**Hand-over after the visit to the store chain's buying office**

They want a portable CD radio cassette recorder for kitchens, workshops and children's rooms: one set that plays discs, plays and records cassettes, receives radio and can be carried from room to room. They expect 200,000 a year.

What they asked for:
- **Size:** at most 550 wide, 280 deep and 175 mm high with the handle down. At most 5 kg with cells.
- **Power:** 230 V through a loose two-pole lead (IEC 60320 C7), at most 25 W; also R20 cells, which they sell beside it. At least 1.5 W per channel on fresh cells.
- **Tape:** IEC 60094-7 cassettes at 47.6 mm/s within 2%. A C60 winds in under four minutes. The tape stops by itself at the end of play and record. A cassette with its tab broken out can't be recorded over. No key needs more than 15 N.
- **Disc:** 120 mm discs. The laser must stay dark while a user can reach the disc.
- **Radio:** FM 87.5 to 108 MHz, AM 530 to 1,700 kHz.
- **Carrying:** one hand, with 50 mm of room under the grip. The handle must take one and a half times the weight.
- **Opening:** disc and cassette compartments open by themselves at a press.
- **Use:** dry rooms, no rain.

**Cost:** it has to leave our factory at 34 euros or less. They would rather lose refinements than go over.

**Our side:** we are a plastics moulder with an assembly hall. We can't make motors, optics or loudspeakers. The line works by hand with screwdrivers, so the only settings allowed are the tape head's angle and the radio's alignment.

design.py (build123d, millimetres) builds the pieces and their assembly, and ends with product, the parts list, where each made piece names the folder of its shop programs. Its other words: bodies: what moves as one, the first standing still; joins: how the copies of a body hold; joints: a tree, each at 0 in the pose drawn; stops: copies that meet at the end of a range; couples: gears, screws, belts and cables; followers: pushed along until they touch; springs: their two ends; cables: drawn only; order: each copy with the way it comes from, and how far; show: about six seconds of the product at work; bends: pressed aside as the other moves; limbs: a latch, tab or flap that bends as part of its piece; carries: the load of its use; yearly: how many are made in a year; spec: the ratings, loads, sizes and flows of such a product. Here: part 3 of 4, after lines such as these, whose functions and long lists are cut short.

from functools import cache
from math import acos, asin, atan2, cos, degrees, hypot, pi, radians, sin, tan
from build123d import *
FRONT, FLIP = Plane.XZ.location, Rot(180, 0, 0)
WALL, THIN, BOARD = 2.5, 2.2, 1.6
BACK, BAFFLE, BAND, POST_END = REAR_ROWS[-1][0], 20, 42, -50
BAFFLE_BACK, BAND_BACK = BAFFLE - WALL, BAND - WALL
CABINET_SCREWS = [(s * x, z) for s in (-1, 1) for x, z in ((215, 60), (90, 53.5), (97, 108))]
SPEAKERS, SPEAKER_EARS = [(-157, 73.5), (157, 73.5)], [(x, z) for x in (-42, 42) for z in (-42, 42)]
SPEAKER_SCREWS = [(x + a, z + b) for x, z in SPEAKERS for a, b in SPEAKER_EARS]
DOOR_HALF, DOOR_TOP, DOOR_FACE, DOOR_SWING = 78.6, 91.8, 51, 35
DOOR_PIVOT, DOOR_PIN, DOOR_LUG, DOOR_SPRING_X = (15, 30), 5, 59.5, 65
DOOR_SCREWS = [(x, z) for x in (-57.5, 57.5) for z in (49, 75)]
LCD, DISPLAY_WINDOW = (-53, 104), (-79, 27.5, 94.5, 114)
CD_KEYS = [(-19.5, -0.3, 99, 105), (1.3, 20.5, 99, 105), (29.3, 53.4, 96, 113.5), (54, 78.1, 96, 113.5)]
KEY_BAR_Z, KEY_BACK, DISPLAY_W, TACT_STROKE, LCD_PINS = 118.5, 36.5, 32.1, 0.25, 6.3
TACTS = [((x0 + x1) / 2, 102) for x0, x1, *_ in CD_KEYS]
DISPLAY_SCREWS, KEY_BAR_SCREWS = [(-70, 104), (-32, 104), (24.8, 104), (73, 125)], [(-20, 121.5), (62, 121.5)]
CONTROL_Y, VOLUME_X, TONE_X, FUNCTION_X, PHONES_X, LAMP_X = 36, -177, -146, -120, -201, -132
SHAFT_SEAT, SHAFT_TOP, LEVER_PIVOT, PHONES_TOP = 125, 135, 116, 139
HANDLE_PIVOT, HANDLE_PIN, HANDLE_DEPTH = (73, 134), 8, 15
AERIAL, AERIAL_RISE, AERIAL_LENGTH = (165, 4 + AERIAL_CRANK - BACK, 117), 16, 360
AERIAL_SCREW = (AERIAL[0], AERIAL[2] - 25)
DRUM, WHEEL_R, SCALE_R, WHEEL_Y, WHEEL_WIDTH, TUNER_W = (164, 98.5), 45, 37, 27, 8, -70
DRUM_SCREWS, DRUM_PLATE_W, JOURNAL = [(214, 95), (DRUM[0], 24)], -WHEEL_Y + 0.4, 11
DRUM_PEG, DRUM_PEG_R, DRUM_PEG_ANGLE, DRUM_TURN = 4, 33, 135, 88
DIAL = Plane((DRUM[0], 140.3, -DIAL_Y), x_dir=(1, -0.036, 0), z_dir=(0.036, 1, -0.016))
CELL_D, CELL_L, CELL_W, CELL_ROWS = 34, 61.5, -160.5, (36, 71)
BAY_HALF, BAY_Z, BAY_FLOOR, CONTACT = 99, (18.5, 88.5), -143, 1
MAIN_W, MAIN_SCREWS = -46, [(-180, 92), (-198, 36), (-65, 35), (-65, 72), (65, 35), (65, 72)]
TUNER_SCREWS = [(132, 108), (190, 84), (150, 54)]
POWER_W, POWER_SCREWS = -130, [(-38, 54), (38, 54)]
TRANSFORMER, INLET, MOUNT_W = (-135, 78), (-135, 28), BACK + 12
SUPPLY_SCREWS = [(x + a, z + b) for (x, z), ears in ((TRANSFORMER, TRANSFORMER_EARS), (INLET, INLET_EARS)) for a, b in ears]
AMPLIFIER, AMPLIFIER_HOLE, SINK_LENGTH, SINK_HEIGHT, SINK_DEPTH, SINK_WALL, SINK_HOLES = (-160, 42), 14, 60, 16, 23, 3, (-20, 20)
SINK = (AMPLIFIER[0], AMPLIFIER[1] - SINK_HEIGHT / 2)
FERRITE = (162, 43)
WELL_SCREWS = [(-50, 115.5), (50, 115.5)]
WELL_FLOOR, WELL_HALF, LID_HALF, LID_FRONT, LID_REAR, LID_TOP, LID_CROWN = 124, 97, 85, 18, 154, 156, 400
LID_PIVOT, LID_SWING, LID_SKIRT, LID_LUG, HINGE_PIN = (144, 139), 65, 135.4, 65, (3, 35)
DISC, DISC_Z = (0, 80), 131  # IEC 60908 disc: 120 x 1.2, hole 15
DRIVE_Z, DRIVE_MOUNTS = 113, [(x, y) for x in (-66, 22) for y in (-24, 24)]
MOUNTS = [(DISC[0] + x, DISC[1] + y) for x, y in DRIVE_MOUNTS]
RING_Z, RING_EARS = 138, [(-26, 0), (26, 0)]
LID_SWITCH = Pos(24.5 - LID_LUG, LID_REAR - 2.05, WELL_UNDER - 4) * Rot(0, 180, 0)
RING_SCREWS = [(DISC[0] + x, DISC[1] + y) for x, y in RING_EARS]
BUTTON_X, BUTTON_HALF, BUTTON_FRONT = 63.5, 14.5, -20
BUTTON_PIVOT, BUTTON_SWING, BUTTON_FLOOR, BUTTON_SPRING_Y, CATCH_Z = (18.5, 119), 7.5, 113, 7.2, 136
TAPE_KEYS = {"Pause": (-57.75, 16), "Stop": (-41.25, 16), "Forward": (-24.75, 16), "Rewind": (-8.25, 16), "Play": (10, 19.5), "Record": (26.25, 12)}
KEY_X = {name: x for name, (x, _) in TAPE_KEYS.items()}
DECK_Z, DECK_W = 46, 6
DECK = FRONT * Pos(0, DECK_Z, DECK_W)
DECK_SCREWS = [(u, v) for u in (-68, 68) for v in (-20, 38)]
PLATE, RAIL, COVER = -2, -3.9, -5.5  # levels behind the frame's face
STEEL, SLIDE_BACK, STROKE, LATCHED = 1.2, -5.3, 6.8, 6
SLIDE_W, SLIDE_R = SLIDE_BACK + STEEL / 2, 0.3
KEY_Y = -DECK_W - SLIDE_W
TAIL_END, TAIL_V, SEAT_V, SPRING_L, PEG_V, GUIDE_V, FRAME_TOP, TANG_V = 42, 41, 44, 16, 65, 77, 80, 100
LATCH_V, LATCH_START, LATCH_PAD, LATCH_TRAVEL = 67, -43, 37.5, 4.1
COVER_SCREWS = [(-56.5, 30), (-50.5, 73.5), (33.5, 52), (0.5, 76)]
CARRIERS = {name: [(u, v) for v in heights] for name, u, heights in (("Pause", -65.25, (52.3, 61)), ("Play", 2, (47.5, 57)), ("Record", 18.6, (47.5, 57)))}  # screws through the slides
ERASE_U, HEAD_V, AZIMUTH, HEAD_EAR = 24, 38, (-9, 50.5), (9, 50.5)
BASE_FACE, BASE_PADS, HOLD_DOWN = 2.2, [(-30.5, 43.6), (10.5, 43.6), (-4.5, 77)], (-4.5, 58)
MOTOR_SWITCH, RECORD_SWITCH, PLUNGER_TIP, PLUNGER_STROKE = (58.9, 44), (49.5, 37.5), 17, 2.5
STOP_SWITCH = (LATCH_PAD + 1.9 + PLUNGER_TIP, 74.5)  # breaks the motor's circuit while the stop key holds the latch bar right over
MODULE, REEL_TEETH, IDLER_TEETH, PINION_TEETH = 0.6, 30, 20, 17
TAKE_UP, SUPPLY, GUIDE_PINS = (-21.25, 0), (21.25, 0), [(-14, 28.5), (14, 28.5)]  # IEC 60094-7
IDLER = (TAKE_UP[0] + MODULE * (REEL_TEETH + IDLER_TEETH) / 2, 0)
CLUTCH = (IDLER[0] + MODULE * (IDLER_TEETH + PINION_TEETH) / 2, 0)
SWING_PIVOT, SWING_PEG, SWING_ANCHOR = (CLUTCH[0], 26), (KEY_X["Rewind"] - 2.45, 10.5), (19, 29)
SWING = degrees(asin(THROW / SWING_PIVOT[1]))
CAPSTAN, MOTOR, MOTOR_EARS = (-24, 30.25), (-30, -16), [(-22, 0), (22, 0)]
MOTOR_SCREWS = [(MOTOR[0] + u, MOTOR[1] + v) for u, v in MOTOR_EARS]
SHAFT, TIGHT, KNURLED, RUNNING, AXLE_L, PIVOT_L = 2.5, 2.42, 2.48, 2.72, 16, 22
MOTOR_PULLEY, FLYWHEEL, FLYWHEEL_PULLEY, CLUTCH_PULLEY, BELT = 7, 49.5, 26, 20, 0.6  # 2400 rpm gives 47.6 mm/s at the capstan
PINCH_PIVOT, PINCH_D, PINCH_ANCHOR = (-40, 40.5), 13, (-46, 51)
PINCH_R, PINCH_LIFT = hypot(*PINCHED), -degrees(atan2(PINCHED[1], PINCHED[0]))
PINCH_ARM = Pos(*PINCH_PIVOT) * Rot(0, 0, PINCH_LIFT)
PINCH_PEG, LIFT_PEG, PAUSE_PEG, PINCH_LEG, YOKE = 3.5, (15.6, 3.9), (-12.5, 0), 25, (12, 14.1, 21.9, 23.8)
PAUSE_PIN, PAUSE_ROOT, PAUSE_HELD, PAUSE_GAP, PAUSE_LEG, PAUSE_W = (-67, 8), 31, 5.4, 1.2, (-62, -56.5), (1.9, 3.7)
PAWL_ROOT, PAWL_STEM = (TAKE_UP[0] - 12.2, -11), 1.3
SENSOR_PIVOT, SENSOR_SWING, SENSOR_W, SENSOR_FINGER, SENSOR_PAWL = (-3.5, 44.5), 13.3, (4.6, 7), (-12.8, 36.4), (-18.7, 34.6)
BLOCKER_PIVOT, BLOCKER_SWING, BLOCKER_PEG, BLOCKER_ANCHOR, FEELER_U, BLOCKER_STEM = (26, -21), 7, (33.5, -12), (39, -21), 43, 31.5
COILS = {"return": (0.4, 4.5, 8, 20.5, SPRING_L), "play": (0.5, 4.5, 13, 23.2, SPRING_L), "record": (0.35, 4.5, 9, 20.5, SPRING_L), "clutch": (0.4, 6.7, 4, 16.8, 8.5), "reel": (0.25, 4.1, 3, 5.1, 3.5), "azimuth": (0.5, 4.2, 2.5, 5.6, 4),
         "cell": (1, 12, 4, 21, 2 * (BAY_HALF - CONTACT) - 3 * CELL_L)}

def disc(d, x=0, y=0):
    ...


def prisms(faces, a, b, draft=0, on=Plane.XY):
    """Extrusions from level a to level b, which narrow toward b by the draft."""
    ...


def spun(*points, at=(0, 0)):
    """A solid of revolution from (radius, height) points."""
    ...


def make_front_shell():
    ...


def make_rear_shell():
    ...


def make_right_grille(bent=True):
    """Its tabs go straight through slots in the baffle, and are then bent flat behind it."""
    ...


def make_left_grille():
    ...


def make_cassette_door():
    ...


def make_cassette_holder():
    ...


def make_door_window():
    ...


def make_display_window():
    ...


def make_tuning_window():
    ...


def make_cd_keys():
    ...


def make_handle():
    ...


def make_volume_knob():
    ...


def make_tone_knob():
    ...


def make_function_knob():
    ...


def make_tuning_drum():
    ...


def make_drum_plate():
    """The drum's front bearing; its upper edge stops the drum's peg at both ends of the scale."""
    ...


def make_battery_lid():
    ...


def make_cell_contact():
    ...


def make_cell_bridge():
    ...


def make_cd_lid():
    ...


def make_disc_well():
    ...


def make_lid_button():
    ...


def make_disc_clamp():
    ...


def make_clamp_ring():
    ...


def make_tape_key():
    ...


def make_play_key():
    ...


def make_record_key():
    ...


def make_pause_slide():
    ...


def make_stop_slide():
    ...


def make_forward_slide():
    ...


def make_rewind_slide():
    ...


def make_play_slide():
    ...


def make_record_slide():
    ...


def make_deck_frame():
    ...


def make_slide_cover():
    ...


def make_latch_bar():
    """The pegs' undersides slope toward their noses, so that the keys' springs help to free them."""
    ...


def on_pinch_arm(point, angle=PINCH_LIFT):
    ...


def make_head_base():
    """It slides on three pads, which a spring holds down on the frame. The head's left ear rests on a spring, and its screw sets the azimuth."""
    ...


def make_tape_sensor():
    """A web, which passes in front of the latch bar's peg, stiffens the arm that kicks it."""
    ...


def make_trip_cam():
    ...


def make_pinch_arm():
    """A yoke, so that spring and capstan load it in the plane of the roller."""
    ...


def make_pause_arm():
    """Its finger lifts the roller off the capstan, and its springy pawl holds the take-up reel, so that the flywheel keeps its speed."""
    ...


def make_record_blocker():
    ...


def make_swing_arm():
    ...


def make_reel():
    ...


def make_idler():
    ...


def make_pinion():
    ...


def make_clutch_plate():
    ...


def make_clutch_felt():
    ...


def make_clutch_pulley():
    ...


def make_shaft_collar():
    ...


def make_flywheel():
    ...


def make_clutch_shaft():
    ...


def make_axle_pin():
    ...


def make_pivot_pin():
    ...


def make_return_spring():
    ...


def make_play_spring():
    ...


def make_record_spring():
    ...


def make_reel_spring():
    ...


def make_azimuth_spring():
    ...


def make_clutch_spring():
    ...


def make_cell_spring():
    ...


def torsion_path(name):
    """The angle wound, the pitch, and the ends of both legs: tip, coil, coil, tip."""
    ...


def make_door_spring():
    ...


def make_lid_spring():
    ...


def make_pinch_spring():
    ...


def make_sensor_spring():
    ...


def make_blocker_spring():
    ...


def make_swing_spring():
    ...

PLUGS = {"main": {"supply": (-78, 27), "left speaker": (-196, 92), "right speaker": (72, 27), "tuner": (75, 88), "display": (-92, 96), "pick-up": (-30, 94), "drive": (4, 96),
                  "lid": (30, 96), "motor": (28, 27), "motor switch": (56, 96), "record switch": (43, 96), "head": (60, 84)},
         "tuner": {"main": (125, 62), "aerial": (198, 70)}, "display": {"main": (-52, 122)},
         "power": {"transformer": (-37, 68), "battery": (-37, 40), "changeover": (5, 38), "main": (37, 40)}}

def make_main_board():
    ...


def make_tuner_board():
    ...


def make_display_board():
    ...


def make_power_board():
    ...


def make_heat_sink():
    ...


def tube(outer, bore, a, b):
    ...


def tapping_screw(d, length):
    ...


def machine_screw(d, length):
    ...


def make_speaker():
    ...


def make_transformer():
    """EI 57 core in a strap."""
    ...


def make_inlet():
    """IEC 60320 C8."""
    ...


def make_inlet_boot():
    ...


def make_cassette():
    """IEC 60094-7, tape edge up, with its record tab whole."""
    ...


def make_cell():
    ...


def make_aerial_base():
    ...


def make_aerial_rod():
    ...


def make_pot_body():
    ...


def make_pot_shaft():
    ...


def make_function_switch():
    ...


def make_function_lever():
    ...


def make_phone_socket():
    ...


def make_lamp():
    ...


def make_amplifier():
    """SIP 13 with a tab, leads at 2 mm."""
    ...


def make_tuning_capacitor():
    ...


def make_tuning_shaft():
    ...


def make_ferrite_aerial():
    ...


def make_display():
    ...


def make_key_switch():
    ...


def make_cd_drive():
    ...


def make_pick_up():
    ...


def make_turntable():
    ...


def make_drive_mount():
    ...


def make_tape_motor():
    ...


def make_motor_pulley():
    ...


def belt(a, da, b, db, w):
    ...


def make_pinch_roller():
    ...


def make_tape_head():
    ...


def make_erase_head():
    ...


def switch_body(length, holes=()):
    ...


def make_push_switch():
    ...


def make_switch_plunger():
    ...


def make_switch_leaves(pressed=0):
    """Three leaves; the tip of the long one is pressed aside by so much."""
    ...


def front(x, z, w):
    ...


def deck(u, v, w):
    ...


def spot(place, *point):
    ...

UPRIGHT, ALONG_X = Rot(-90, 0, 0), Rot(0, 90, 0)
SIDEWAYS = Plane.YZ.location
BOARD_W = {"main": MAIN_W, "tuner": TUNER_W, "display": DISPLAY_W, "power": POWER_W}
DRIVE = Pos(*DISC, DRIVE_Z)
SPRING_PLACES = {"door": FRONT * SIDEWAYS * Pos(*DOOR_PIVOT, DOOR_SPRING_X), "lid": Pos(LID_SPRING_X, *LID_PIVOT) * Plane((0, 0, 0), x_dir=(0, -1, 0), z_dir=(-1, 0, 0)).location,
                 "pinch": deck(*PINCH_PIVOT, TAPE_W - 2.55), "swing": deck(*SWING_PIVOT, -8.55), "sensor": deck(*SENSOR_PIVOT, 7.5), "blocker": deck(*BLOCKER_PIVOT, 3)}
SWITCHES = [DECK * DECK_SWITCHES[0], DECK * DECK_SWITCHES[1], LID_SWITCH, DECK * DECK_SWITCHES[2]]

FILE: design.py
PINCH, HOLD_DOWN_TOP = on_pinch_arm((PINCH_R, 0)), BASE_FACE + 1 + COILS["clutch"][4]
SINK_SEATS = [*[front(SINK[0] + x, SINK[1], MAIN_W - BOARD) * FLIP for x in SINK_HOLES], front(AMPLIFIER[0], AMPLIFIER[1] + 1.2, MAIN_W + AMPLIFIER_HOLE) * UPRIGHT]

CELL_END = BAY_HALF - CONTACT
CELL_PLACES = [front(s * (CELL_END - CELL_L * (k + 1)), z, CELL_W) * Rot(0, 90 * s, 0) for s, z in zip((1, -1), CELL_ROWS) for k in range(3)]

if __name__ == "__main__":
    screw, long_screw, small_screw = tapping_screw(2.9, 9.5), tapping_screw(2.9, 13), tapping_screw(2.2, 6.5)
    return_spring, axle_pin, tape_keys = make_return_spring(), make_axle_pin(), make_tape_key()
    hinge_pin = spun((0, 0), (1.2, 0), (1.5, 0.3), (1.5, HINGE_PIN[1] - 0.3), (1.2, HINGE_PIN[1]), (0, HINGE_PIN[1]))
    assembly = Compound(children=[
        FRONT * make_rear_shell(),  # Rear shell-1
        FRONT * make_front_shell(),  # Front shell-1
        FRONT * make_left_grille(),  # Left grille-1
        FRONT * make_right_grille(),  # Right grille-1
        *[front(*p, POST_END - 0.8 * WALL) * FLIP * long_screw for p in CABINET_SCREWS],  # Cabinet screw
        *[front(*p, BAFFLE_BACK) * make_speaker() for p in SPEAKERS],  # Speaker
        *[front(*p, BAFFLE_BACK - 1) * FLIP * screw for p in SPEAKER_SCREWS],  # Speaker screw
        FRONT * make_cassette_door(),  # Cassette door-1
        FRONT * make_cassette_holder(),  # Cassette holder-1
        DECK * make_cassette(),  # Cassette-1
        front(0, 0, DOOR_FACE - 1) * make_door_window(),  # Door window-1
        *[front(*p, DOOR_PIVOT[1]) * FLIP * tapping_screw(2.2, 9.5) for p in DOOR_SCREWS],  # Door screw
        SPRING_PLACES["door"] * make_door_spring(),  # Door spring-1
        front(0, 0, BAND) * make_display_window(),  # Display window-1
        FRONT * make_cd_keys(),  # CD keys-1
        front(0, 0, DISPLAY_W - BOARD) * make_display_board(),  # Display board-1
        front(*LCD, DISPLAY_W) * make_display(),  # Display-1
        *[front(*p, DISPLAY_W) * make_key_switch() for p in TACTS],  # Key switch
        *[front(*p, DISPLAY_W) * prisms(disc(3.5), 1.5, 4.3)[0] for p in TACTS],  # Key switch plunger
        *[front(*p, DISPLAY_W - BOARD) * FLIP * small_screw for p in KEY_BAR_SCREWS],  # Key bar screw
        *[front(*p, DISPLAY_W - BOARD) * FLIP * small_screw for p in DISPLAY_SCREWS],  # Display screw

        DECK * make_deck_frame(),  # Deck frame-1

        *[deck(*p, PLATE) * FLIP * screw for p in DECK_SCREWS],  # Deck screw
        deck(KEY_X["Pause"], 0, SLIDE_BACK) * make_pause_slide(),  # Pause slide-1
        deck(KEY_X["Stop"], 0, SLIDE_BACK) * make_stop_slide(),  # Stop slide-1
        deck(KEY_X["Forward"], 0, SLIDE_BACK) * make_forward_slide(),  # Forward slide-1
        deck(KEY_X["Rewind"], 0, SLIDE_BACK) * make_rewind_slide(),  # Rewind slide-1
        deck(KEY_X["Play"], 0, SLIDE_BACK) * make_play_slide(),  # Play slide-1
        deck(KEY_X["Record"], 0, SLIDE_BACK) * make_record_slide(),  # Record slide-1
        *[Pos(x, KEY_Y, 0) * tape_keys for x in list(KEY_X.values())[:4]],  # Tape key
        Pos(KEY_X["Play"], KEY_Y, 0) * make_play_key(),  # Play key-1
        Pos(KEY_X["Record"], KEY_Y, 0) * make_record_key(),  # Record key-1
        *[deck(u, SEAT_V, SLIDE_W) * UPRIGHT * return_spring for name, u in KEY_X.items() if name not in ("Play", "Record")],  # Return spring
        deck(LATCH_PAD, LATCH_V, SLIDE_W) * ALONG_X * return_spring,  # Return spring-5
        Pos(BUTTON_X, BUTTON_SPRING_Y, BUTTON_FLOOR) * return_spring,  # Return spring-6
        deck(KEY_X["Play"], SEAT_V, SLIDE_W) * UPRIGHT * make_play_spring(),  # Play spring-1
        deck(KEY_X["Record"], SEAT_V, SLIDE_W) * UPRIGHT * make_record_spring(),  # Record spring-1
        DECK * make_latch_bar(),  # Latch bar-1
        deck(0, 0, COVER - 1) * make_slide_cover(),  # Slide cover-1
        *[deck(*p, COVER - 1) * FLIP * small_screw for p in COVER_SCREWS],  # Cover screw
        DECK * make_head_base(),  # Head base-1
        DECK * make_tape_head(),  # Tape head-1
        deck(*HEAD_EAR, 14) * small_screw,  # Head screw-1
        deck(*AZIMUTH, 14) * tapping_screw(2.2, 9.5),  # Azimuth screw-1
        deck(*AZIMUTH, 13 - COILS["azimuth"][4]) * make_azimuth_spring(),  # Azimuth spring-1
        deck(*HOLD_DOWN, BASE_FACE) * tube(10, 5.3, 0, 1),  # Base washer-1
        deck(*HOLD_DOWN, HOLD_DOWN_TOP) * tube(7, 3.2, 0, 0.5),  # Cap washer-1
        deck(*HOLD_DOWN, HOLD_DOWN_TOP + 0.5) * small_screw,  # Cap screw-1
        DECK * make_tape_sensor(),  # Tape sensor-1
        SPRING_PLACES["sensor"] * make_sensor_spring(),  # Sensor spring-1
        DECK * make_erase_head(),  # Erase head-1
        DECK * make_record_blocker(),  # Record blocker-1
        SPRING_PLACES["blocker"] * make_blocker_spring(),  # Blocker spring-1
        deck(*BLOCKER_PIVOT, COVER + AXLE_L - 0.5) * tube(7, 3.2, 0, 0.5),  # Cap washer-2
        DECK * make_pause_arm(),  # Pause arm-1
        *[deck(*p, SLIDE_BACK) * FLIP * small_screw for screws in CARRIERS.values() for p in screws],  # Slide screw
        DECK * PINCH_ARM * make_pinch_arm(),  # Pinch arm-1
        deck(*PINCH, 0) * make_pinch_roller(),  # Pinch roller-1
        SPRING_PLACES["pinch"] * make_pinch_spring(),  # Pinch spring-1
        deck(*PINCH_PIVOT, YOKE[3] + 0.2) * make_pivot_pin(),  # Pivot pin-1
        *[deck(*p, COVER + AXLE_L) * axle_pin for p in (TAKE_UP, IDLER, SUPPLY, BLOCKER_PIVOT)],  # Axle pin
        deck(*PINCH, YOKE[3]) * axle_pin,  # Axle pin-5
        deck(*SWING_PIVOT, -12.4) * FLIP * axle_pin,  # Axle pin-6
        deck(*TAKE_UP, 0) * make_reel(),  # Reel-1
        deck(*SUPPLY, 0) * Rot(0, 0, -3.5) * make_reel(),  # Reel-2
        *[deck(*p, 7) * make_reel_spring() for p in (TAKE_UP, SUPPLY)],  # Reel spring
        deck(*IDLER, 0) * Rot(0, 0, 180 / IDLER_TEETH) * make_idler(),  # Idler-1
        DECK * make_swing_arm(),  # Swing arm-1
        SPRING_PLACES["swing"] * make_swing_spring(),  # Swing spring-1
        deck(*CLUTCH, 0) * Rot(0, 0, 180) * make_pinion(),  # Pinion-1
        deck(*CLUTCH, 0) * make_clutch_shaft(),  # Clutch shaft-1
        deck(*CLUTCH, 0) * make_clutch_plate(),  # Clutch plate-1
        deck(*CLUTCH, -15.7) * make_clutch_felt(),  # Clutch felt-1
        deck(*CLUTCH, 0) * make_clutch_pulley(),  # Clutch pulley-1
        deck(*CLUTCH, -25.5) * make_clutch_spring(),  # Clutch spring-1
        deck(*HOLD_DOWN, BASE_FACE + 1) * make_clutch_spring(),  # Clutch spring-2
        deck(*CLUTCH, -26.7) * make_shaft_collar(),  # Shaft collar-1
        deck(*CAPSTAN, 4.2) * make_trip_cam(),  # Trip cam-1
        deck(*CAPSTAN, -8) * tube(5, SHAFT + 0.04, 0, 12),  # Capstan bush-1
        deck(*CAPSTAN, -18) * prisms(disc(SHAFT), 0, 40)[0],  # Capstan-1
        deck(*CAPSTAN, 0) * make_flywheel(),  # Flywheel-1
        deck(*MOTOR, 0) * make_tape_motor(),  # Tape motor-1
        deck(*MOTOR, 0) * make_motor_pulley(),  # Motor pulley-1
        *[deck(*p, -16) * FLIP * small_screw for p in MOTOR_SCREWS],  # Motor screw
        DECK * belt(CAPSTAN, FLYWHEEL, MOTOR, MOTOR_PULLEY, -11.5),  # Capstan belt-1
        DECK * belt(CAPSTAN, FLYWHEEL_PULLEY, CLUTCH, CLUTCH_PULLEY, -16.75),  # Reel belt-1
        *[place * switch_body(6) for place in SWITCHES[:3]],  # Leaf switch
        *[place * make_switch_leaves() for place in SWITCHES[:2]],  # Switch leaves
        LID_SWITCH * make_switch_leaves(1.25),  # Lid switch leaves-1
        SWITCHES[3] * make_push_switch(),  # Stop switch-1
        SWITCHES[3] * make_switch_plunger(),  # Stop switch plunger-1
        *[place * Pos(0, 0, BOARD) * small_screw for place in SWITCHES],  # Switch screw
        Pos() * make_disc_well(),  # Disc well-1
        *[front(*p, BACK) * FLIP * screw for p in WELL_SCREWS],  # Well screw
        Pos() * make_cd_lid(),  # CD lid-1
        SPRING_PLACES["lid"] * make_lid_spring(),  # Lid spring-1
        Pos(BUTTON_X, 0, 0) * make_lid_button(),  # Lid button-1
        *[Pos(x, *LID_PIVOT) * ALONG_X * hinge_pin for x in (0.3 - WELL_HALF, WELL_HALF - 0.3 - HINGE_PIN[1])],  # Hinge pin
        Pos(BUTTON_X - HINGE_PIN[1] / 2, *BUTTON_PIVOT) * ALONG_X * hinge_pin,  # Hinge pin-3
        Pos(*DISC, DISC_Z + 1.2) * make_disc_clamp(),  # Disc clamp-1
        Pos(*DISC, DISC_Z + 4.2) * spun((0, 0), (7.5, 0, 0.2), (7.5, 3, 0.2), (0, 3)),  # Clamp magnet-1
        Pos(*DISC, RING_Z) * make_clamp_ring(),  # Clamp ring-1
        *[Pos(*p, RING_Z) * FLIP * small_screw for p in RING_SCREWS],  # Ring screw
        DRIVE * make_cd_drive(),  # CD drive-1
        DRIVE * make_pick_up(),  # Pick-up-1
        DRIVE * make_turntable(),  # Turntable-1
        Pos(*DISC, DISC_Z) * tube(120, 15, 0, 1.2),  # Disc-1
        *[Pos(*p, DRIVE_Z) * make_drive_mount() for p in MOUNTS],  # Drive mount
        *[Pos(*p, DRIVE_Z - 4) * tube(7, 3.2, 0, 0.5) for p in MOUNTS],  # Mount washer
        *[Pos(*p, DRIVE_Z - 4) * FLIP * small_screw for p in MOUNTS],  # Mount screw
        Pos(0, *HANDLE_PIVOT) * FRONT * make_handle(),  # Handle-1
        front(0, 0, MAIN_W - BOARD) * make_main_board(),  # Main board-1
        *[front(*p, MAIN_W) * screw for p in MAIN_SCREWS],  # Main screw
        *[Pos(x, CONTROL_Y, 0) * make_pot_body() for x in (VOLUME_X, TONE_X)],  # Control
        *[Pos(x, CONTROL_Y, 0) * make_pot_shaft() for x in (VOLUME_X, TONE_X)],  # Control shaft
        Pos(VOLUME_X, CONTROL_Y, 0) * make_volume_knob(),  # Volume knob-1
        Pos(TONE_X, CONTROL_Y, 0) * make_tone_knob(),  # Tone knob-1
        Pos(FUNCTION_X, CONTROL_Y, 0) * make_function_switch(),  # Function switch-1
        Pos(FUNCTION_X, CONTROL_Y, 0) * make_function_lever(),  # Function lever-1
        Pos(FUNCTION_X, CONTROL_Y, 0) * make_function_knob(),  # Function knob-1
        Pos(PHONES_X, CONTROL_Y, 0) * make_phone_socket(),  # Phone socket-1
        Pos(LAMP_X, CONTROL_Y + 6, 132.5) * make_lamp(),  # Power lamp-1
        front(*AMPLIFIER, MAIN_W) * make_amplifier(),  # Amplifier-1
        front(*SINK, MAIN_W) * make_heat_sink(),  # Heat sink-1
        *[place * tube(7, 3.2, 0, 0.5) for place in SINK_SEATS],  # Spring washer
        *[place * Pos(0, 0, 0.5) * machine_screw(3, 6) for place in SINK_SEATS],  # Sink screw
        front(0, 0, TUNER_W - BOARD) * make_tuner_board(),  # Tuner board-1
        *[front(*p, TUNER_W) * screw for p in TUNER_SCREWS],  # Tuner screw
        front(*DRUM, TUNER_W) * make_tuning_capacitor(),  # Tuning capacitor-1
        front(*DRUM, TUNER_W) * make_tuning_shaft(),  # Tuning shaft-1
        front(*FERRITE, TUNER_W) * make_ferrite_aerial(),  # Ferrite aerial-1
        front(*DRUM, 0) * make_tuning_drum(),  # Tuning drum-1
        front(*DRUM, TUNER_W + 19) * machine_screw(2.5, 6),  # Drum screw-1
        front(*DRUM, DRUM_PLATE_W) * make_drum_plate(),  # Drum plate-1
        *[front(*p, DRUM_PLATE_W + 2) * screw for p in DRUM_SCREWS],  # Plate screw
        FRONT * DIAL.location * Pos(0, 0, -0.8) * make_tuning_window(),  # Tuning window-1
        Pos(*AERIAL) * make_aerial_base(),  # Aerial base-1
        Pos(*AERIAL) * Rot(0, AERIAL_RISE, 0) * make_aerial_rod(),  # Aerial rod-1
        front(*AERIAL_SCREW, BACK - 2.5) * FLIP * long_screw,  # Aerial screw-1
        front(0, 0, POWER_W - BOARD) * make_power_board(),  # Power board-1
        *[front(*p, POWER_W) * screw for p in POWER_SCREWS],  # Power screw
        front(*TRANSFORMER, MOUNT_W) * make_transformer(),  # Transformer-1
        front(*INLET, MOUNT_W) * make_inlet(),  # Mains inlet-1
        front(*INLET, MOUNT_W) * make_inlet_boot(),  # Inlet boot-1
        *[front(*p, MOUNT_W + ear) * screw for p, ear in zip(SUPPLY_SCREWS, (1, 1, 1.5, 1.5))],  # Supply screw
        *[front(-BAY_HALF, z, BAY_FLOOR) * SIDEWAYS * make_cell_contact() for z in CELL_ROWS],  # Cell contact
        front(CELL_END, 0, BAY_FLOOR) * SIDEWAYS * make_cell_bridge(),  # Cell bridge-1
        *[front(-s * CELL_END, z, CELL_W) * Rot(0, 90 * s, 0) * make_cell_spring() for s, z in zip((1, -1), CELL_ROWS)],  # Cell spring
        *[place * make_cell() for place in CELL_PLACES],  # Cell
        FRONT * make_battery_lid(),  # Battery lid-1
    ])


def made(material, finish, *names, **words):
    return {name: {"folder": name.lower().replace(" ", "_"), "material": material, "finish": finish, **words} for name in names}


def sold(title, *names, **words):
    return {name: {"bought": title, **words} for name in names}


def copies(name, *numbers):
    """The first so many copies of a piece, or those from one number to another."""
    first, last = numbers if len(numbers) == 2 else (1, *numbers)
    return [f"{name}-{k}" for k in range(first, last + 1)]


def one(*names):
    return [f"{name}-1" for name in names]


def put(what, way=None, travel=40, **words):
    return {"put": what if isinstance(what, list) else [what], **({"from": way, "travel": travel} if way else {}), **words}


def joint(name, kind, on, at, axis, limits=None, **words):
    return {"name": name, "type": kind, "on": on, "moves": name, "at": list(at), "axis": axis, **({"range": limits} if limits else {}), **words}


def torsion(name, copy, first, second):
    tips = torsion_path(name)[2]
    return {"copy": copy, "from": [first, spot(SPRING_PLACES[name], *tips[0])], "to": [second, spot(SPRING_PLACES[name], *tips[3])]}


FORE, AFT, UP, DOWN, LEFT, RIGHT = [0, -1, 0], [0, 1, 0], [0, 0, 1], [0, 0, -1], [-1, 0, 0], [1, 0, 0]
CASE, BLACK, WHITE, STEEL_LOOK = "#3c3c3f plastic", "#18181a plastic", "white plastic", "zinc steel"
KEYS = [name.lower() for name in TAPE_KEYS]
SLIDES = [f"{name} slide-1" for name in TAPE_KEYS]
KEY_SPRINGS = copies("Return spring", 4) + one("Play spring", "Record spring")
KEY_CAPS = copies("Tape key", 4) + one("Play key", "Record key")
CD_KEY_NAMES = ["back", "skip", "cd play", "cd stop"]
HANDLE_FOLD = 90 + degrees(asin((HANDLE_PIVOT[1] - HANDLE_DEPTH / 2 - WELL_FLOOR) / (-BACK - HANDLE_PIVOT[0])))
CD_KEY_SWING = 1.1
ON_DECK = lambda point: spot(deck(*point, 0))


def plug(board, name, side=1):
    """Where a lead leaves a plug, in x, z and w."""
    return [(*PLUGS[board][name], BOARD_W[board] + side * out - BOARD * (side < 0)) for out in (0, 8)]

def lead(start, via, end, d=1.3, pair=0, ends=("cabinet", "cabinet")):
    """A cable through points in x, z and w; with pair, two wires so far apart."""
    points = [Vector(spot(front(*p))) for p in (*start, *via, *end[::-1])]
    ways = [(b - a).normalized() for a, b in zip(points[:1] + points, points[1:] + points[-1:])]
    bodies = [ends[0], *(len(points) - 2) * ["cabinet"], ends[1]]
    return [{"d": d, "finish": finish, "through": [[body, list(p + Vector(dx, 0, 0)), list(way)] for body, p, way in zip(bodies, points, ways)]}
            for dx, finish in (((-pair / 2, "red plastic"), (pair / 2, BLACK)) if pair else ((0, "grey plastic"),))]


def tag(x, z, w, out=-6):
    return [(x, z, w), (x, z, w + out)]


def on_deck(point, du, dv, w):
    return tag(point[0] + du, DECK_Z + point[1] + dv, DECK_W + w)

CABLES = [
    *lead(tag(*INLET, MOUNT_W + 12, 8), [(INLET[0], 45, -128)], tag(TRANSFORMER[0], TRANSFORMER[1] - 13, MOUNT_W + 40, 4), 1.8, 8.6),
    *lead(tag(TRANSFORMER[0], TRANSFORMER[1] + 13, MOUNT_W + 40, 5), [(-100, 90, -122), (-55, 88, -118)], plug("power", "transformer"), 1.5, 2.5),
    *[wire for z, via in zip(CELL_ROWS, ((-84, 39, -126), (-80, 64, -126))) for wire in lead(tag(0.5 - BAY_HALF, z + 1.3, BAY_FLOOR + 7, 5), [via, (-65, 53, -122)], plug("power", "battery"), 1.5)],
    *lead(tag(INLET[0] + 8.5, INLET[1], MOUNT_W + 9, 12), [(-108, 22, -130), (-60, 21, -118)], plug("power", "changeover"), 3),
    *lead(plug("power", "main"), [(10, 16, -90), (-76, 15, -46)], plug("main", "supply"), 1.5, 2.5),
    *lead(plug("main", "left speaker"), [(-194, 70, -18), (-178, 44, -14)], tag(SPEAKERS[0][0], SPEAKERS[0][1] - 36, BAFFLE_BACK - 17), pair=2.5),
    *lead(plug("main", "right speaker"), [(115, 27, -20)], tag(SPEAKERS[1][0], SPEAKERS[1][1] - 36, BAFFLE_BACK - 17), pair=2.5),
    *lead(plug("main", "tuner"), [(100, 78, -40)], plug("tuner", "main"), 3),
    *lead([(AERIAL_SCREW[0] - 3.5, AERIAL_SCREW[1], BACK - 1.5)], [(AERIAL_SCREW[0] - 8, AERIAL_SCREW[1], w) for w in (BACK - 1, BACK + 5)] + [(175, 70, -120)], plug("tuner", "aerial", -1)),
    *lead(plug("main", "display"), [(-84, 104, -15), (-80, 116, 12)], plug("display", "main", -1), 4),
    *lead(plug("main", "pick-up"), [(-30, 108, -40), (-38, 117.5, -50)], [(DISC[0] - 25, DRIVE_Z + 4.5, w - DISC[1]) for w in (13, 18)], 2, ends=("cabinet", "sled")),
    *lead(plug("main", "drive"), [(0, 106, -42)], tag(DISC[0], DRIVE_Z - 7, 12.2 - DISC[1], 8), 3),
    *lead(plug("main", "lid"), [(33, 106, -44), (36, 107, -120), (-25, 104, -148)], tag(LID_SWITCH.position.X - 4.5, LID_SWITCH.position.Z - 4.5, 2.9 - LID_SWITCH.position.Y, 6), 1, 1.4),
    *lead(plug("main", "motor switch"), [], on_deck(MOTOR_SWITCH, 1.5, 4.5, PLATE - 5.8)),
    *lead(on_deck(MOTOR_SWITCH, -1.5, 4.5, PLATE - 5.8), [(44, 106, -6)], on_deck(STOP_SWITCH, -12, -1.5, PLATE - 5.8)),
    *lead(on_deck(STOP_SWITCH, -12, 1.5, PLATE - 5.8), [(42, 108, -22)], plug("main", "motor switch")),
    *lead(plug("main", "record switch"), [], on_deck(RECORD_SWITCH, -4.5, 0, PLATE - 5.8), pair=2),
    *lead(plug("main", "motor"), [(0, 24, -39)], on_deck(MOTOR, 8, -6, -41)[:1], pair=2),
    *lead([(0, DECK_Z + v, DECK_W + 18) for v in (52, 60)], [(30, 112, 20), (77, 104, 12), (78, 92, -15)], plug("main", "head"), 2.5, ends=("play", "cabinet"))]

product = {
    "name": "Portable CD radio cassette recorder",
    "yearly": 200000,
    "pieces": {
        **made("HIPS", CASE, "Front shell", "Rear shell", "Disc well", "Battery lid"),
        **made("ABS", CASE, "Cassette door", "CD lid", "Handle"),
        **made("ABS", "#6a6a6e plastic", "Lid button", "CD keys"),
        **made("ABS", BLACK, "Cassette holder", "Tape key", "Play key", "Record key", "Volume knob", "Tone knob", "Function knob", "Tuning drum", "Clamp ring", "Disc clamp", "Deck frame", "Drum plate"),
        **made("acrylic", "smoked clear", "Door window", "Display window", "Tuning window"),
        **made("acetal (POM)", WHITE, "Latch bar", "Swing arm", "Idler", "Pinion", "Clutch plate", "Clutch pulley", "Shaft collar", "Trip cam", "Tape sensor", "Pause arm", "Record blocker"),
        **made("acetal (POM)", BLACK, "Head base", "Pinch arm", "Reel"),
        **made("steel DC01", "#0e0e0e paint", "Left grille", "Right grille", set=True),
        **made("galvanised steel DX51D", STEEL_LOOK, *[f"{name} slide" for name in TAPE_KEYS], "Slide cover"),
        **made("brass C260", "nickel", "Cell contact", "Cell bridge"),
        **made("spring steel", "steel", "Return spring", "Play spring", "Record spring", "Clutch spring", "Reel spring", "Azimuth spring", "Lid spring"), **made("spring steel", "nickel", "Cell spring"),
        **made("spring steel", "steel", "Door spring", "Pinch spring", "Swing spring", "Sensor spring", "Blocker spring", flexible=True),
        **made("cold-heading steel C10C", "nickel", "Axle pin", "Pivot pin", "Clutch shaft"),
        **made("zinc", "zinc", "Flywheel"),
        **made("felt", "white felt", "Clutch felt"),
        **made("aluminium 6063-T6", "aluminium", "Heat sink"),
        **made("FR4", "green", "Main board", "Tuner board", "Display board", "Power board"),
        **sold("TAPPING 2.9x13", "Cabinet screw", "Aerial screw"),
        **sold("TAPPING 2.9x9.5", *[f"{name} screw" for name in ("Speaker", "Deck", "Well", "Main", "Tuner", "Plate", "Power", "Supply")]),
        **sold("TAPPING 2.2x9.5", "Door screw", "Azimuth screw"),
        **sold("TAPPING 2.2x6.5", *[f"{name} screw" for name in ("Key bar", "Display", "Cover", "Head", "Cap", "Slide", "Motor", "Switch", "Ring", "Mount")]),
        **sold("ISO7045 M3x6", "Sink screw"), **sold("DIN137 M3", "Spring washer"), **sold("ISO7045 M2.5x6", "Drum screw"), **sold("ISO7089 M3", "Mount washer", "Cap washer"), **sold("ISO7089 M5", "Base washer"),
        **sold("grooved pin ISO 8741 3 x 35", "Hinge pin", finish="steel", material="steel"), **sold("ferrite disc magnet 15 x 3", "Clamp magnet", finish=BLACK, material="ferrite", grams=2.6),
        **sold("loudspeaker 100 mm 3.2 ohm 3 W", "Speaker", finish="black paper", material="steel", grams=210),
        **sold("two-digit LCD, 8 pins", "Display", finish="#c8ccc4 plastic", material="glass", grams=2),
        **sold("tact switch 6 x 6 x 4.3", "Key switch", "Key switch plunger", finish=BLACK, grams=0.2),
        **sold("stereo record/playback tape head", "Tape head", finish="steel", material="steel", grams=4),
        **sold("permanent-magnet erase head", "Erase head", finish=BLACK, material="acetal (POM)", grams=2),
        **sold("pinch roller 13 x 7.5, bore 2.5", "Pinch roller", finish="black rubber", material="rubber", grams=1),
        **sold("hardened and ground stainless shaft 2.5 x 40", "Capstan", finish="steel", material="stainless steel 420"),
        **sold("sintered bronze bush 2.5 x 5 x 12", "Capstan bush", finish="bronze", material="sintered bronze"),
        **sold("governed cassette motor 9 V 2400 rpm with flange and pulley", "Tape motor", finish=STEEL_LOOK, material="steel", grams=55),
        **sold("governed cassette motor 9 V 2400 rpm with flange and pulley", "Motor pulley", finish="brass", material="brass"),
        **sold("flat rubber belt 3 x 0.6, 185 long", "Capstan belt", finish="black rubber", material="rubber"),
        **sold("flat rubber belt 3 x 0.6, 150 long", "Reel belt", finish="black rubber", material="rubber"),
        **sold("leaf switch 16 V 2 A", "Leaf switch", finish=BLACK, grams=0.5),
        **sold("leaf switch 16 V 2 A", "Switch leaves", "Lid switch leaves", finish="bronze", material="phosphor bronze", flexible=True),
        **sold("push-to-break switch 16 V 2 A, opens at 1 of 2.5 mm", "Stop switch", "Stop switch plunger", finish=BLACK, grams=0.4),
        **sold("CD traverse unit with 780 nm pick-up, sled and spindle motors", "CD drive", finish=STEEL_LOOK, material="steel", grams=75),
        **sold("CD traverse unit with 780 nm pick-up, sled and spindle motors", "Pick-up", "Turntable", finish=BLACK, grams=10),
        **sold("compact disc 120 mm", "Disc", finish="chrome", material="PC", prop=True),
        **sold("compact cassette C60", "Cassette", finish=BLACK, material="PS", grams=35, prop=True),
        **sold("rubber isolating grommet 5 x 11 x 8", "Drive mount", finish="black rubber", material="rubber"),
        **sold("dual potentiometer 20k, 16 mm, split knurled shaft", "Control", "Control shaft", finish=STEEL_LOOK, grams=4),
        **sold("lever switch, 4 poles, 4 positions with detents, barbed lever", "Function switch", "Function lever", finish=BLACK),
        **sold("stereo phone socket 3.5 mm with break contacts", "Phone socket", finish=BLACK, grams=2),
        **sold("red LED 3 mm in a right-angle holder", "Power lamp", finish="red plastic", grams=0.2),
        **sold("stereo amplifier LA4597, SIP 13", "Amplifier", finish=BLACK, grams=5),
        **sold("FM/AM tuning capacitor, four sections", "Tuning capacitor", finish=WHITE, grams=7),
        **sold("FM/AM tuning capacitor, four sections", "Tuning shaft", finish="brass", material="brass", threads=[{"male": False, "d": 2.5, "pitch": 0.45, "from": [0, 0, 17], "to": [0, 0, 11]}]),
        **sold("AM ferrite bar aerial 8 x 60 in holders", "Ferrite aerial", finish=BLACK, grams=17),
        **sold("telescopic aerial with friction joint", "Aerial base", finish="chrome", material="brass"),
        **sold("telescopic aerial with friction joint", "Aerial rod", finish="chrome", material="brass", grams=22),
        **sold("transformer EI 57, 230 V to 9 V 20 VA, double insulated, with thermal fuse and insulated flying leads", "Transformer", finish=STEEL_LOOK, material="steel", grams=480),
        **sold("mains inlet IEC 60320 C8 250 V 2.5 A with battery changeover contact", "Mains inlet", finish=BLACK, material="PBT-GF30 V0", grams=6),
        **sold("insulating boot for a C8 inlet, flame-retardant", "Inlet boot", finish="black rubber", material="rubber"),
        **sold("R20 alkaline cell 1.5 V", "Cell", finish="steel", material="steel", grams=135)},
    "bodies": {
        "cabinet": one("Rear shell"),
        "door": one("Cassette door", "Cassette holder", "Door window", "Cassette") + copies("Door screw", 4),
        **{key: [slide, cap] for key, slide, cap in zip(KEYS, SLIDES, KEY_CAPS)},
        "pause": one("Pause slide", "Tape key", "Pause arm") + copies("Slide screw", 2),
        "play": one("Play slide", "Play key", "Head base", "Tape head", "Head screw", "Azimuth screw", "Azimuth spring") + copies("Slide screw", 3, 4),
        "record": one("Record slide", "Record key", "Erase head") + copies("Slide screw", 5, 6),
        "latch": one("Latch bar"), "stop switch": one("Stop switch plunger"), "sensor": one("Tape sensor"), "blocker": one("Record blocker"),
        "pinch": one("Pinch arm") + ["Axle pin-5"], "roller": one("Pinch roller"),
        "motor": one("Motor pulley"), "capstan": one("Capstan", "Flywheel", "Trip cam"), "swing": one("Swing arm"),
        "clutch": one("Clutch shaft", "Pinion", "Clutch plate", "Clutch felt", "Clutch pulley", "Clutch spring", "Shaft collar"),
        "idler": one("Idler"), "take-up": ["Reel-1"], "supply": ["Reel-2"],
        **{f"{name} switch": [plunger] for name, plunger in zip(CD_KEY_NAMES, copies("Key switch plunger", 4))},
        "lid": one("CD lid", "Clamp ring") + copies("Ring screw", 2), "clamp": one("Disc clamp", "Clamp magnet"), "button": one("Lid button"),
        "disc": one("Turntable", "Disc"), "sled": one("Pick-up"), "handle": one("Handle"), "aerial": one("Aerial rod"),
        "volume": ["Control shaft-1", "Volume knob-1"], "tone": ["Control shaft-2", "Tone knob-1"], "function": one("Function lever", "Function knob"),
        "tuning": one("Tuning shaft", "Tuning drum", "Drum screw")},
    "joins": [
        *[[name, "Front shell-1", "stake"] for name in one("Left grille", "Right grille")], [*one("Display window", "Front shell"), "glue"],
        [*one("Cassette", "Cassette holder"), "rests"], [*one("Inlet boot", "Mains inlet"), "press"],
        [*one("Door window", "Cassette door"), "glue"], [*one("Tuning window", "Rear shell"), "glue"], [*one("Battery lid", "Rear shell"), "snap"],
        *[[name, "Display board-1", "solder"] for name in one("Display") + copies("Key switch", 4)],
        *[[name, "Main board-1", "solder"] for name in copies("Control", 2) + one("Function switch", "Phone socket", "Power lamp", "Amplifier")],
        *[[name, "Tuner board-1", "solder"] for name in one("Tuning capacitor", "Ferrite aerial")],
        *[[cap, slide, "press"] for cap, slide in zip(KEY_CAPS, SLIDES)],
        *[[name, "Deck frame-1", "press"] for name in copies("Axle pin", 4) + ["Axle pin-6", "Pivot pin-1", "Capstan bush-1"]], ["Axle pin-5", "Pinch arm-1", "press"],
        *[[name, "Clutch shaft-1", "press"] for name in one("Pinion", "Clutch plate", "Shaft collar")],
        *[[name, "Capstan-1", "press"] for name in one("Flywheel", "Trip cam")],
        *[[name, "Disc well-1", "press"] for name in copies("Hinge pin", 3)],
        [*one("Clamp magnet", "Disc clamp"), "glue"], [*one("Disc", "Turntable"), "rests"],  # with the lid shut the magnet also clamps the disc
        ["Volume knob-1", "Control shaft-1", "press"], ["Tone knob-1", "Control shaft-2", "press"], [*one("Function knob", "Function lever"), "press"],
        *[[name, "Rear shell-1", "snap"] for name in copies("Cell contact", 2) + one("Cell bridge")],
        [*one("Cell spring", "Cell contact"), "solder"], ["Cell spring-2", "Cell bridge-1", "solder"]],
    "joints": [
        joint("door", "hinge", "cabinet", spot(front(0, *DOOR_PIVOT)), RIGHT, [0, DOOR_SWING], after={"stop": STROKE}),  # a first press on the stop key stops the tape, a second frees the door
        *[joint(key, "slide", "cabinet", spot(deck(u, GUIDE_V, SLIDE_W)), DOWN, [0, STROKE]) for key, u in zip(KEYS[:5], KEY_X.values())],
        joint("record", "slide", "cabinet", spot(deck(KEY_X["Record"], GUIDE_V, SLIDE_W)), DOWN, [0, STROKE], after={"play": STROKE}),  # its key takes the play key down with it
        joint("latch", "slide", "cabinet", spot(deck(0, LATCH_V, -3)), RIGHT, [0, LATCH_TRAVEL]),
        joint("stop switch", "slide", "cabinet", spot(SWITCHES[3], 12, 0, 2.4), RIGHT, [0, PLUNGER_STROKE]),
        joint("sensor", "hinge", "play", ON_DECK(SENSOR_PIVOT), AFT, [0, SENSOR_SWING], after={"play": LATCHED}),
        joint("blocker", "hinge", "cabinet", ON_DECK(BLOCKER_PIVOT), FORE, [0, BLOCKER_SWING], after={"stop": STROKE, "door": DOOR_SWING}),  # it swings once the cassette's tab has left its feeler
        joint("pinch", "hinge", "cabinet", ON_DECK(PINCH_PIVOT), AFT, [0, 2 * PINCH_LIFT]), joint("roller", "hinge", "pinch", ON_DECK(PINCH), FORE),
        joint("swing", "hinge", "cabinet", ON_DECK(SWING_PIVOT), FORE, [0, SWING]), joint("clutch", "hinge", "swing", ON_DECK(CLUTCH), FORE),
        *[joint(name, "hinge", "cabinet", ON_DECK(p), FORE) for name, p in (("motor", MOTOR), ("capstan", CAPSTAN), ("idler", IDLER), ("take-up", TAKE_UP), ("supply", SUPPLY))],
        *[joint(f"{name} switch", "slide", "cabinet", spot(front(*p, DISPLAY_W + 2)), AFT, [0, TACT_STROKE]) for name, p in zip(CD_KEY_NAMES, TACTS)],
        joint("handle", "hinge", "cabinet", (0, *HANDLE_PIVOT), LEFT, [0, HANDLE_FOLD], holds_by="hand"),
        joint("button", "hinge", "cabinet", (BUTTON_X, *BUTTON_PIVOT), RIGHT, [0, BUTTON_SWING]),
        joint("lid", "hinge", "cabinet", (0, *LID_PIVOT), LEFT, [0, LID_SWING], after={"handle": HANDLE_FOLD, "button": BUTTON_SWING}),
        joint("clamp", "hinge", "lid", (*DISC, RING_Z), DOWN, slack=True), joint("disc", "hinge", "cabinet", (*DISC, DRIVE_Z), DOWN),  # the clamp turns with the disc
        joint("sled", "slide", "cabinet", spot(DRIVE, -25, 8, 5), LEFT, [0, 35], holds_by=one("Pick-up", "CD drive")),
        joint("volume", "hinge", "cabinet", (VOLUME_X, CONTROL_Y, SHAFT_SEAT), DOWN, [-150, 150], holds_by=["Control shaft-1", "Control-1"]),
        joint("tone", "hinge", "cabinet", (TONE_X, CONTROL_Y, SHAFT_SEAT), DOWN, [-150, 150], holds_by=["Control shaft-2", "Control-2"]),
        joint("function", "hinge", "cabinet", (FUNCTION_X, CONTROL_Y, LEVER_PIVOT), RIGHT, [-7, 14], holds_by=one("Function lever", "Function switch")),  # tape, FM, AM, CD
        joint("tuning", "hinge", "cabinet", spot(front(*DRUM, TUNER_W)), FORE, [-DRUM_TURN, DRUM_TURN], holds_by=one("Tuning shaft", "Tuning capacitor")),
        joint("aerial", "hinge", "cabinet", AERIAL, AFT, [2 - AERIAL_RISE, 150], holds_by=one("Aerial rod", "Aerial base"))],  # its tubes also slide in and swivel
    "limbs": [{"name": name, "of": "CD keys-1", "box": [[x0 - 0.1, z0 - 1, KEY_BACK - 1], [x1 + 0.1, KEY_BAR_Z - 0.2, BAND + 8]], "at": spot(front(0, KEY_BAR_Z, KEY_BACK + 0.5)), "axis": RIGHT, "range": [0, CD_KEY_SWING]}
              for name, (x0, x1, z0, _) in zip(CD_KEY_NAMES, CD_KEYS)] + [
        {"name": "pause pin", "of": "Pause arm-1", "box": [[PAUSE_PIN[0] - 2, 0, 0], [PAUSE_PIN[0] + 2, PAUSE_ROOT - 0.2, 5]], "at": ON_DECK((PAUSE_PIN[0], PAUSE_ROOT)), "axis": AFT, "range": [0, 11]},
        {"name": "pause pawl", "of": "Pause arm-1", "box": [[PAWL_ROOT[0] - 0.4, PAWL_ROOT[1] + 0.4, 0], [TAKE_UP[0], 10, 5]], "at": ON_DECK((PAWL_ROOT[0] + PAWL_STEM / 2, PAWL_ROOT[1])), "axis": FORE, "range": [0, 4]}],
    "stops": [
        {"joint": "door", "at": DOOR_SWING, "between": one("Cassette holder", "Front shell")}, {"joint": "lid", "at": LID_SWING, "between": one("CD lid", "Disc well")},
        *[{"joint": key, "at": at, "between": [slide, "Deck frame-1"]} for key, slide in zip(KEYS, SLIDES) for at in (0, STROKE)],
        *[{"joint": "sensor", "at": at, "between": one("Tape sensor", "Head base")} for at in (0, SENSOR_SWING)],
        {"joint": "pinch", "at": 2 * PINCH_LIFT, "between": one("Pinch roller", "Capstan")}, {"joint": "blocker", "at": BLOCKER_SWING, "between": one("Record blocker", "Deck frame")},
        *[{"joint": "tuning", "at": at, "between": one("Tuning drum", "Drum plate")} for at in (-DRUM_TURN, DRUM_TURN)],
        *[{"joint": "button", "at": at, "between": one("Lid button", "Disc well")} for at in (0, BUTTON_SWING)],
        *[{"joint": "handle", "at": at, "between": one("Handle", "Disc well")} for at in (0, HANDLE_FOLD)]],
    "couples": [
        {"follows": "capstan", "drive": "motor", "between": one("Flywheel", "Motor pulley"), "belt": "Capstan belt-1"},
        {"follows": "clutch", "drive": "capstan", "between": one("Clutch pulley", "Flywheel"), "belt": "Reel belt-1"},
        {"follows": "idler", "drive": "clutch", "ratio": -PINION_TEETH / IDLER_TEETH, "between": one("Idler", "Pinion")},
        {"follows": "take-up", "drive": "idler", "ratio": -IDLER_TEETH / REEL_TEETH, "between": one("Reel", "Idler")}],  # in rewind the pinion leaves the idler and drives the supply reel instead
    "followers": [
        {"joint": "latch", "between": ["Latch bar-1", *SLIDES[2:], "Tape sensor-1"], "toward": -1},  # the stop slide pushes it only while another key is latched
        {"joint": "swing", "between": one("Swing arm", "Rewind slide"), "toward": -1},
        {"joint": "pinch", "between": one("Pinch arm", "Head base", "Pause arm"), "toward": 1},
        {"joint": "pause pin", "between": ["pause pin", "Deck frame-1"], "toward": -1},  # it comes back up the island's other side
        {"joint": "pause pawl", "between": ["pause pawl", "Reel-1"], "toward": -1},
        {"joint": "stop switch", "between": one("Stop switch plunger", "Latch bar"), "toward": -1},
        *[{"joint": f"{name} switch", "between": [plunger, name], "toward": -1} for name, plunger in zip(CD_KEY_NAMES, copies("Key switch plunger", 4))]],
    "bends": [["Switch leaves-1", "Latch bar-1"], ["Switch leaves-2", "Record slide-1"], one("Lid switch leaves", "CD lid"), one("Reel belt", "Clutch pulley")],
    "springs": [
        *[{"copy": copy, "from": ["cabinet", spot(deck(u, SEAT_V, SLIDE_W))], "to": [key, spot(deck(u, SEAT_V + SPRING_L, SLIDE_W))]} for copy, key, u in zip(KEY_SPRINGS, KEYS, KEY_X.values())],
        {"copy": "Return spring-5", "from": ["latch", spot(deck(LATCH_PAD, LATCH_V, SLIDE_W))], "to": ["cabinet", spot(deck(LATCH_PAD + SPRING_L, LATCH_V, SLIDE_W))]},
        {"copy": "Return spring-6", "from": ["cabinet", [BUTTON_X, BUTTON_SPRING_Y, BUTTON_FLOOR]], "to": ["button", [BUTTON_X, BUTTON_SPRING_Y, BUTTON_FLOOR + SPRING_L]]},
        torsion("door", "Door spring-1", "cabinet", "door"), torsion("lid", "Lid spring-1", "cabinet", "lid"),
        torsion("pinch", "Pinch spring-1", "pinch", "cabinet"), torsion("swing", "Swing spring-1", "swing", "cabinet"),
        torsion("sensor", "Sensor spring-1", "play", "sensor"), torsion("blocker", "Blocker spring-1", "cabinet", "blocker")],
    "cables": CABLES,
    "order": [
        *[{"group": key, "steps": [put(slide), put(spring, DOWN, 50)]} for key, slide, spring in zip(KEYS, SLIDES, KEY_SPRINGS)],
        {"group": "latch", "steps": [put("Latch bar-1"), put("Return spring-5", RIGHT, 25)]},

        {"group": "head", "steps": [put("Head base-1"), *[put(name, FORE) for name in one("Tape sensor", "Sensor spring", "Azimuth spring", "Tape head")], put(one("Head screw", "Azimuth screw"), FORE)]},
        {"group": "pinch", "steps": [put("Pinch arm-1"), put("Pinch roller-1", UP), put("Axle pin-5", FORE), put("Pinch spring-1", UP)]},
        {"group": "flywheel", "steps": [put("Flywheel-1"), put("Capstan-1", FORE)]},
        {"group": "clutch", "steps": [put("Clutch shaft-1"), *[put(name, AFT) for name in one("Clutch plate", "Clutch felt", "Clutch pulley", "Clutch spring", "Shaft collar")]]},
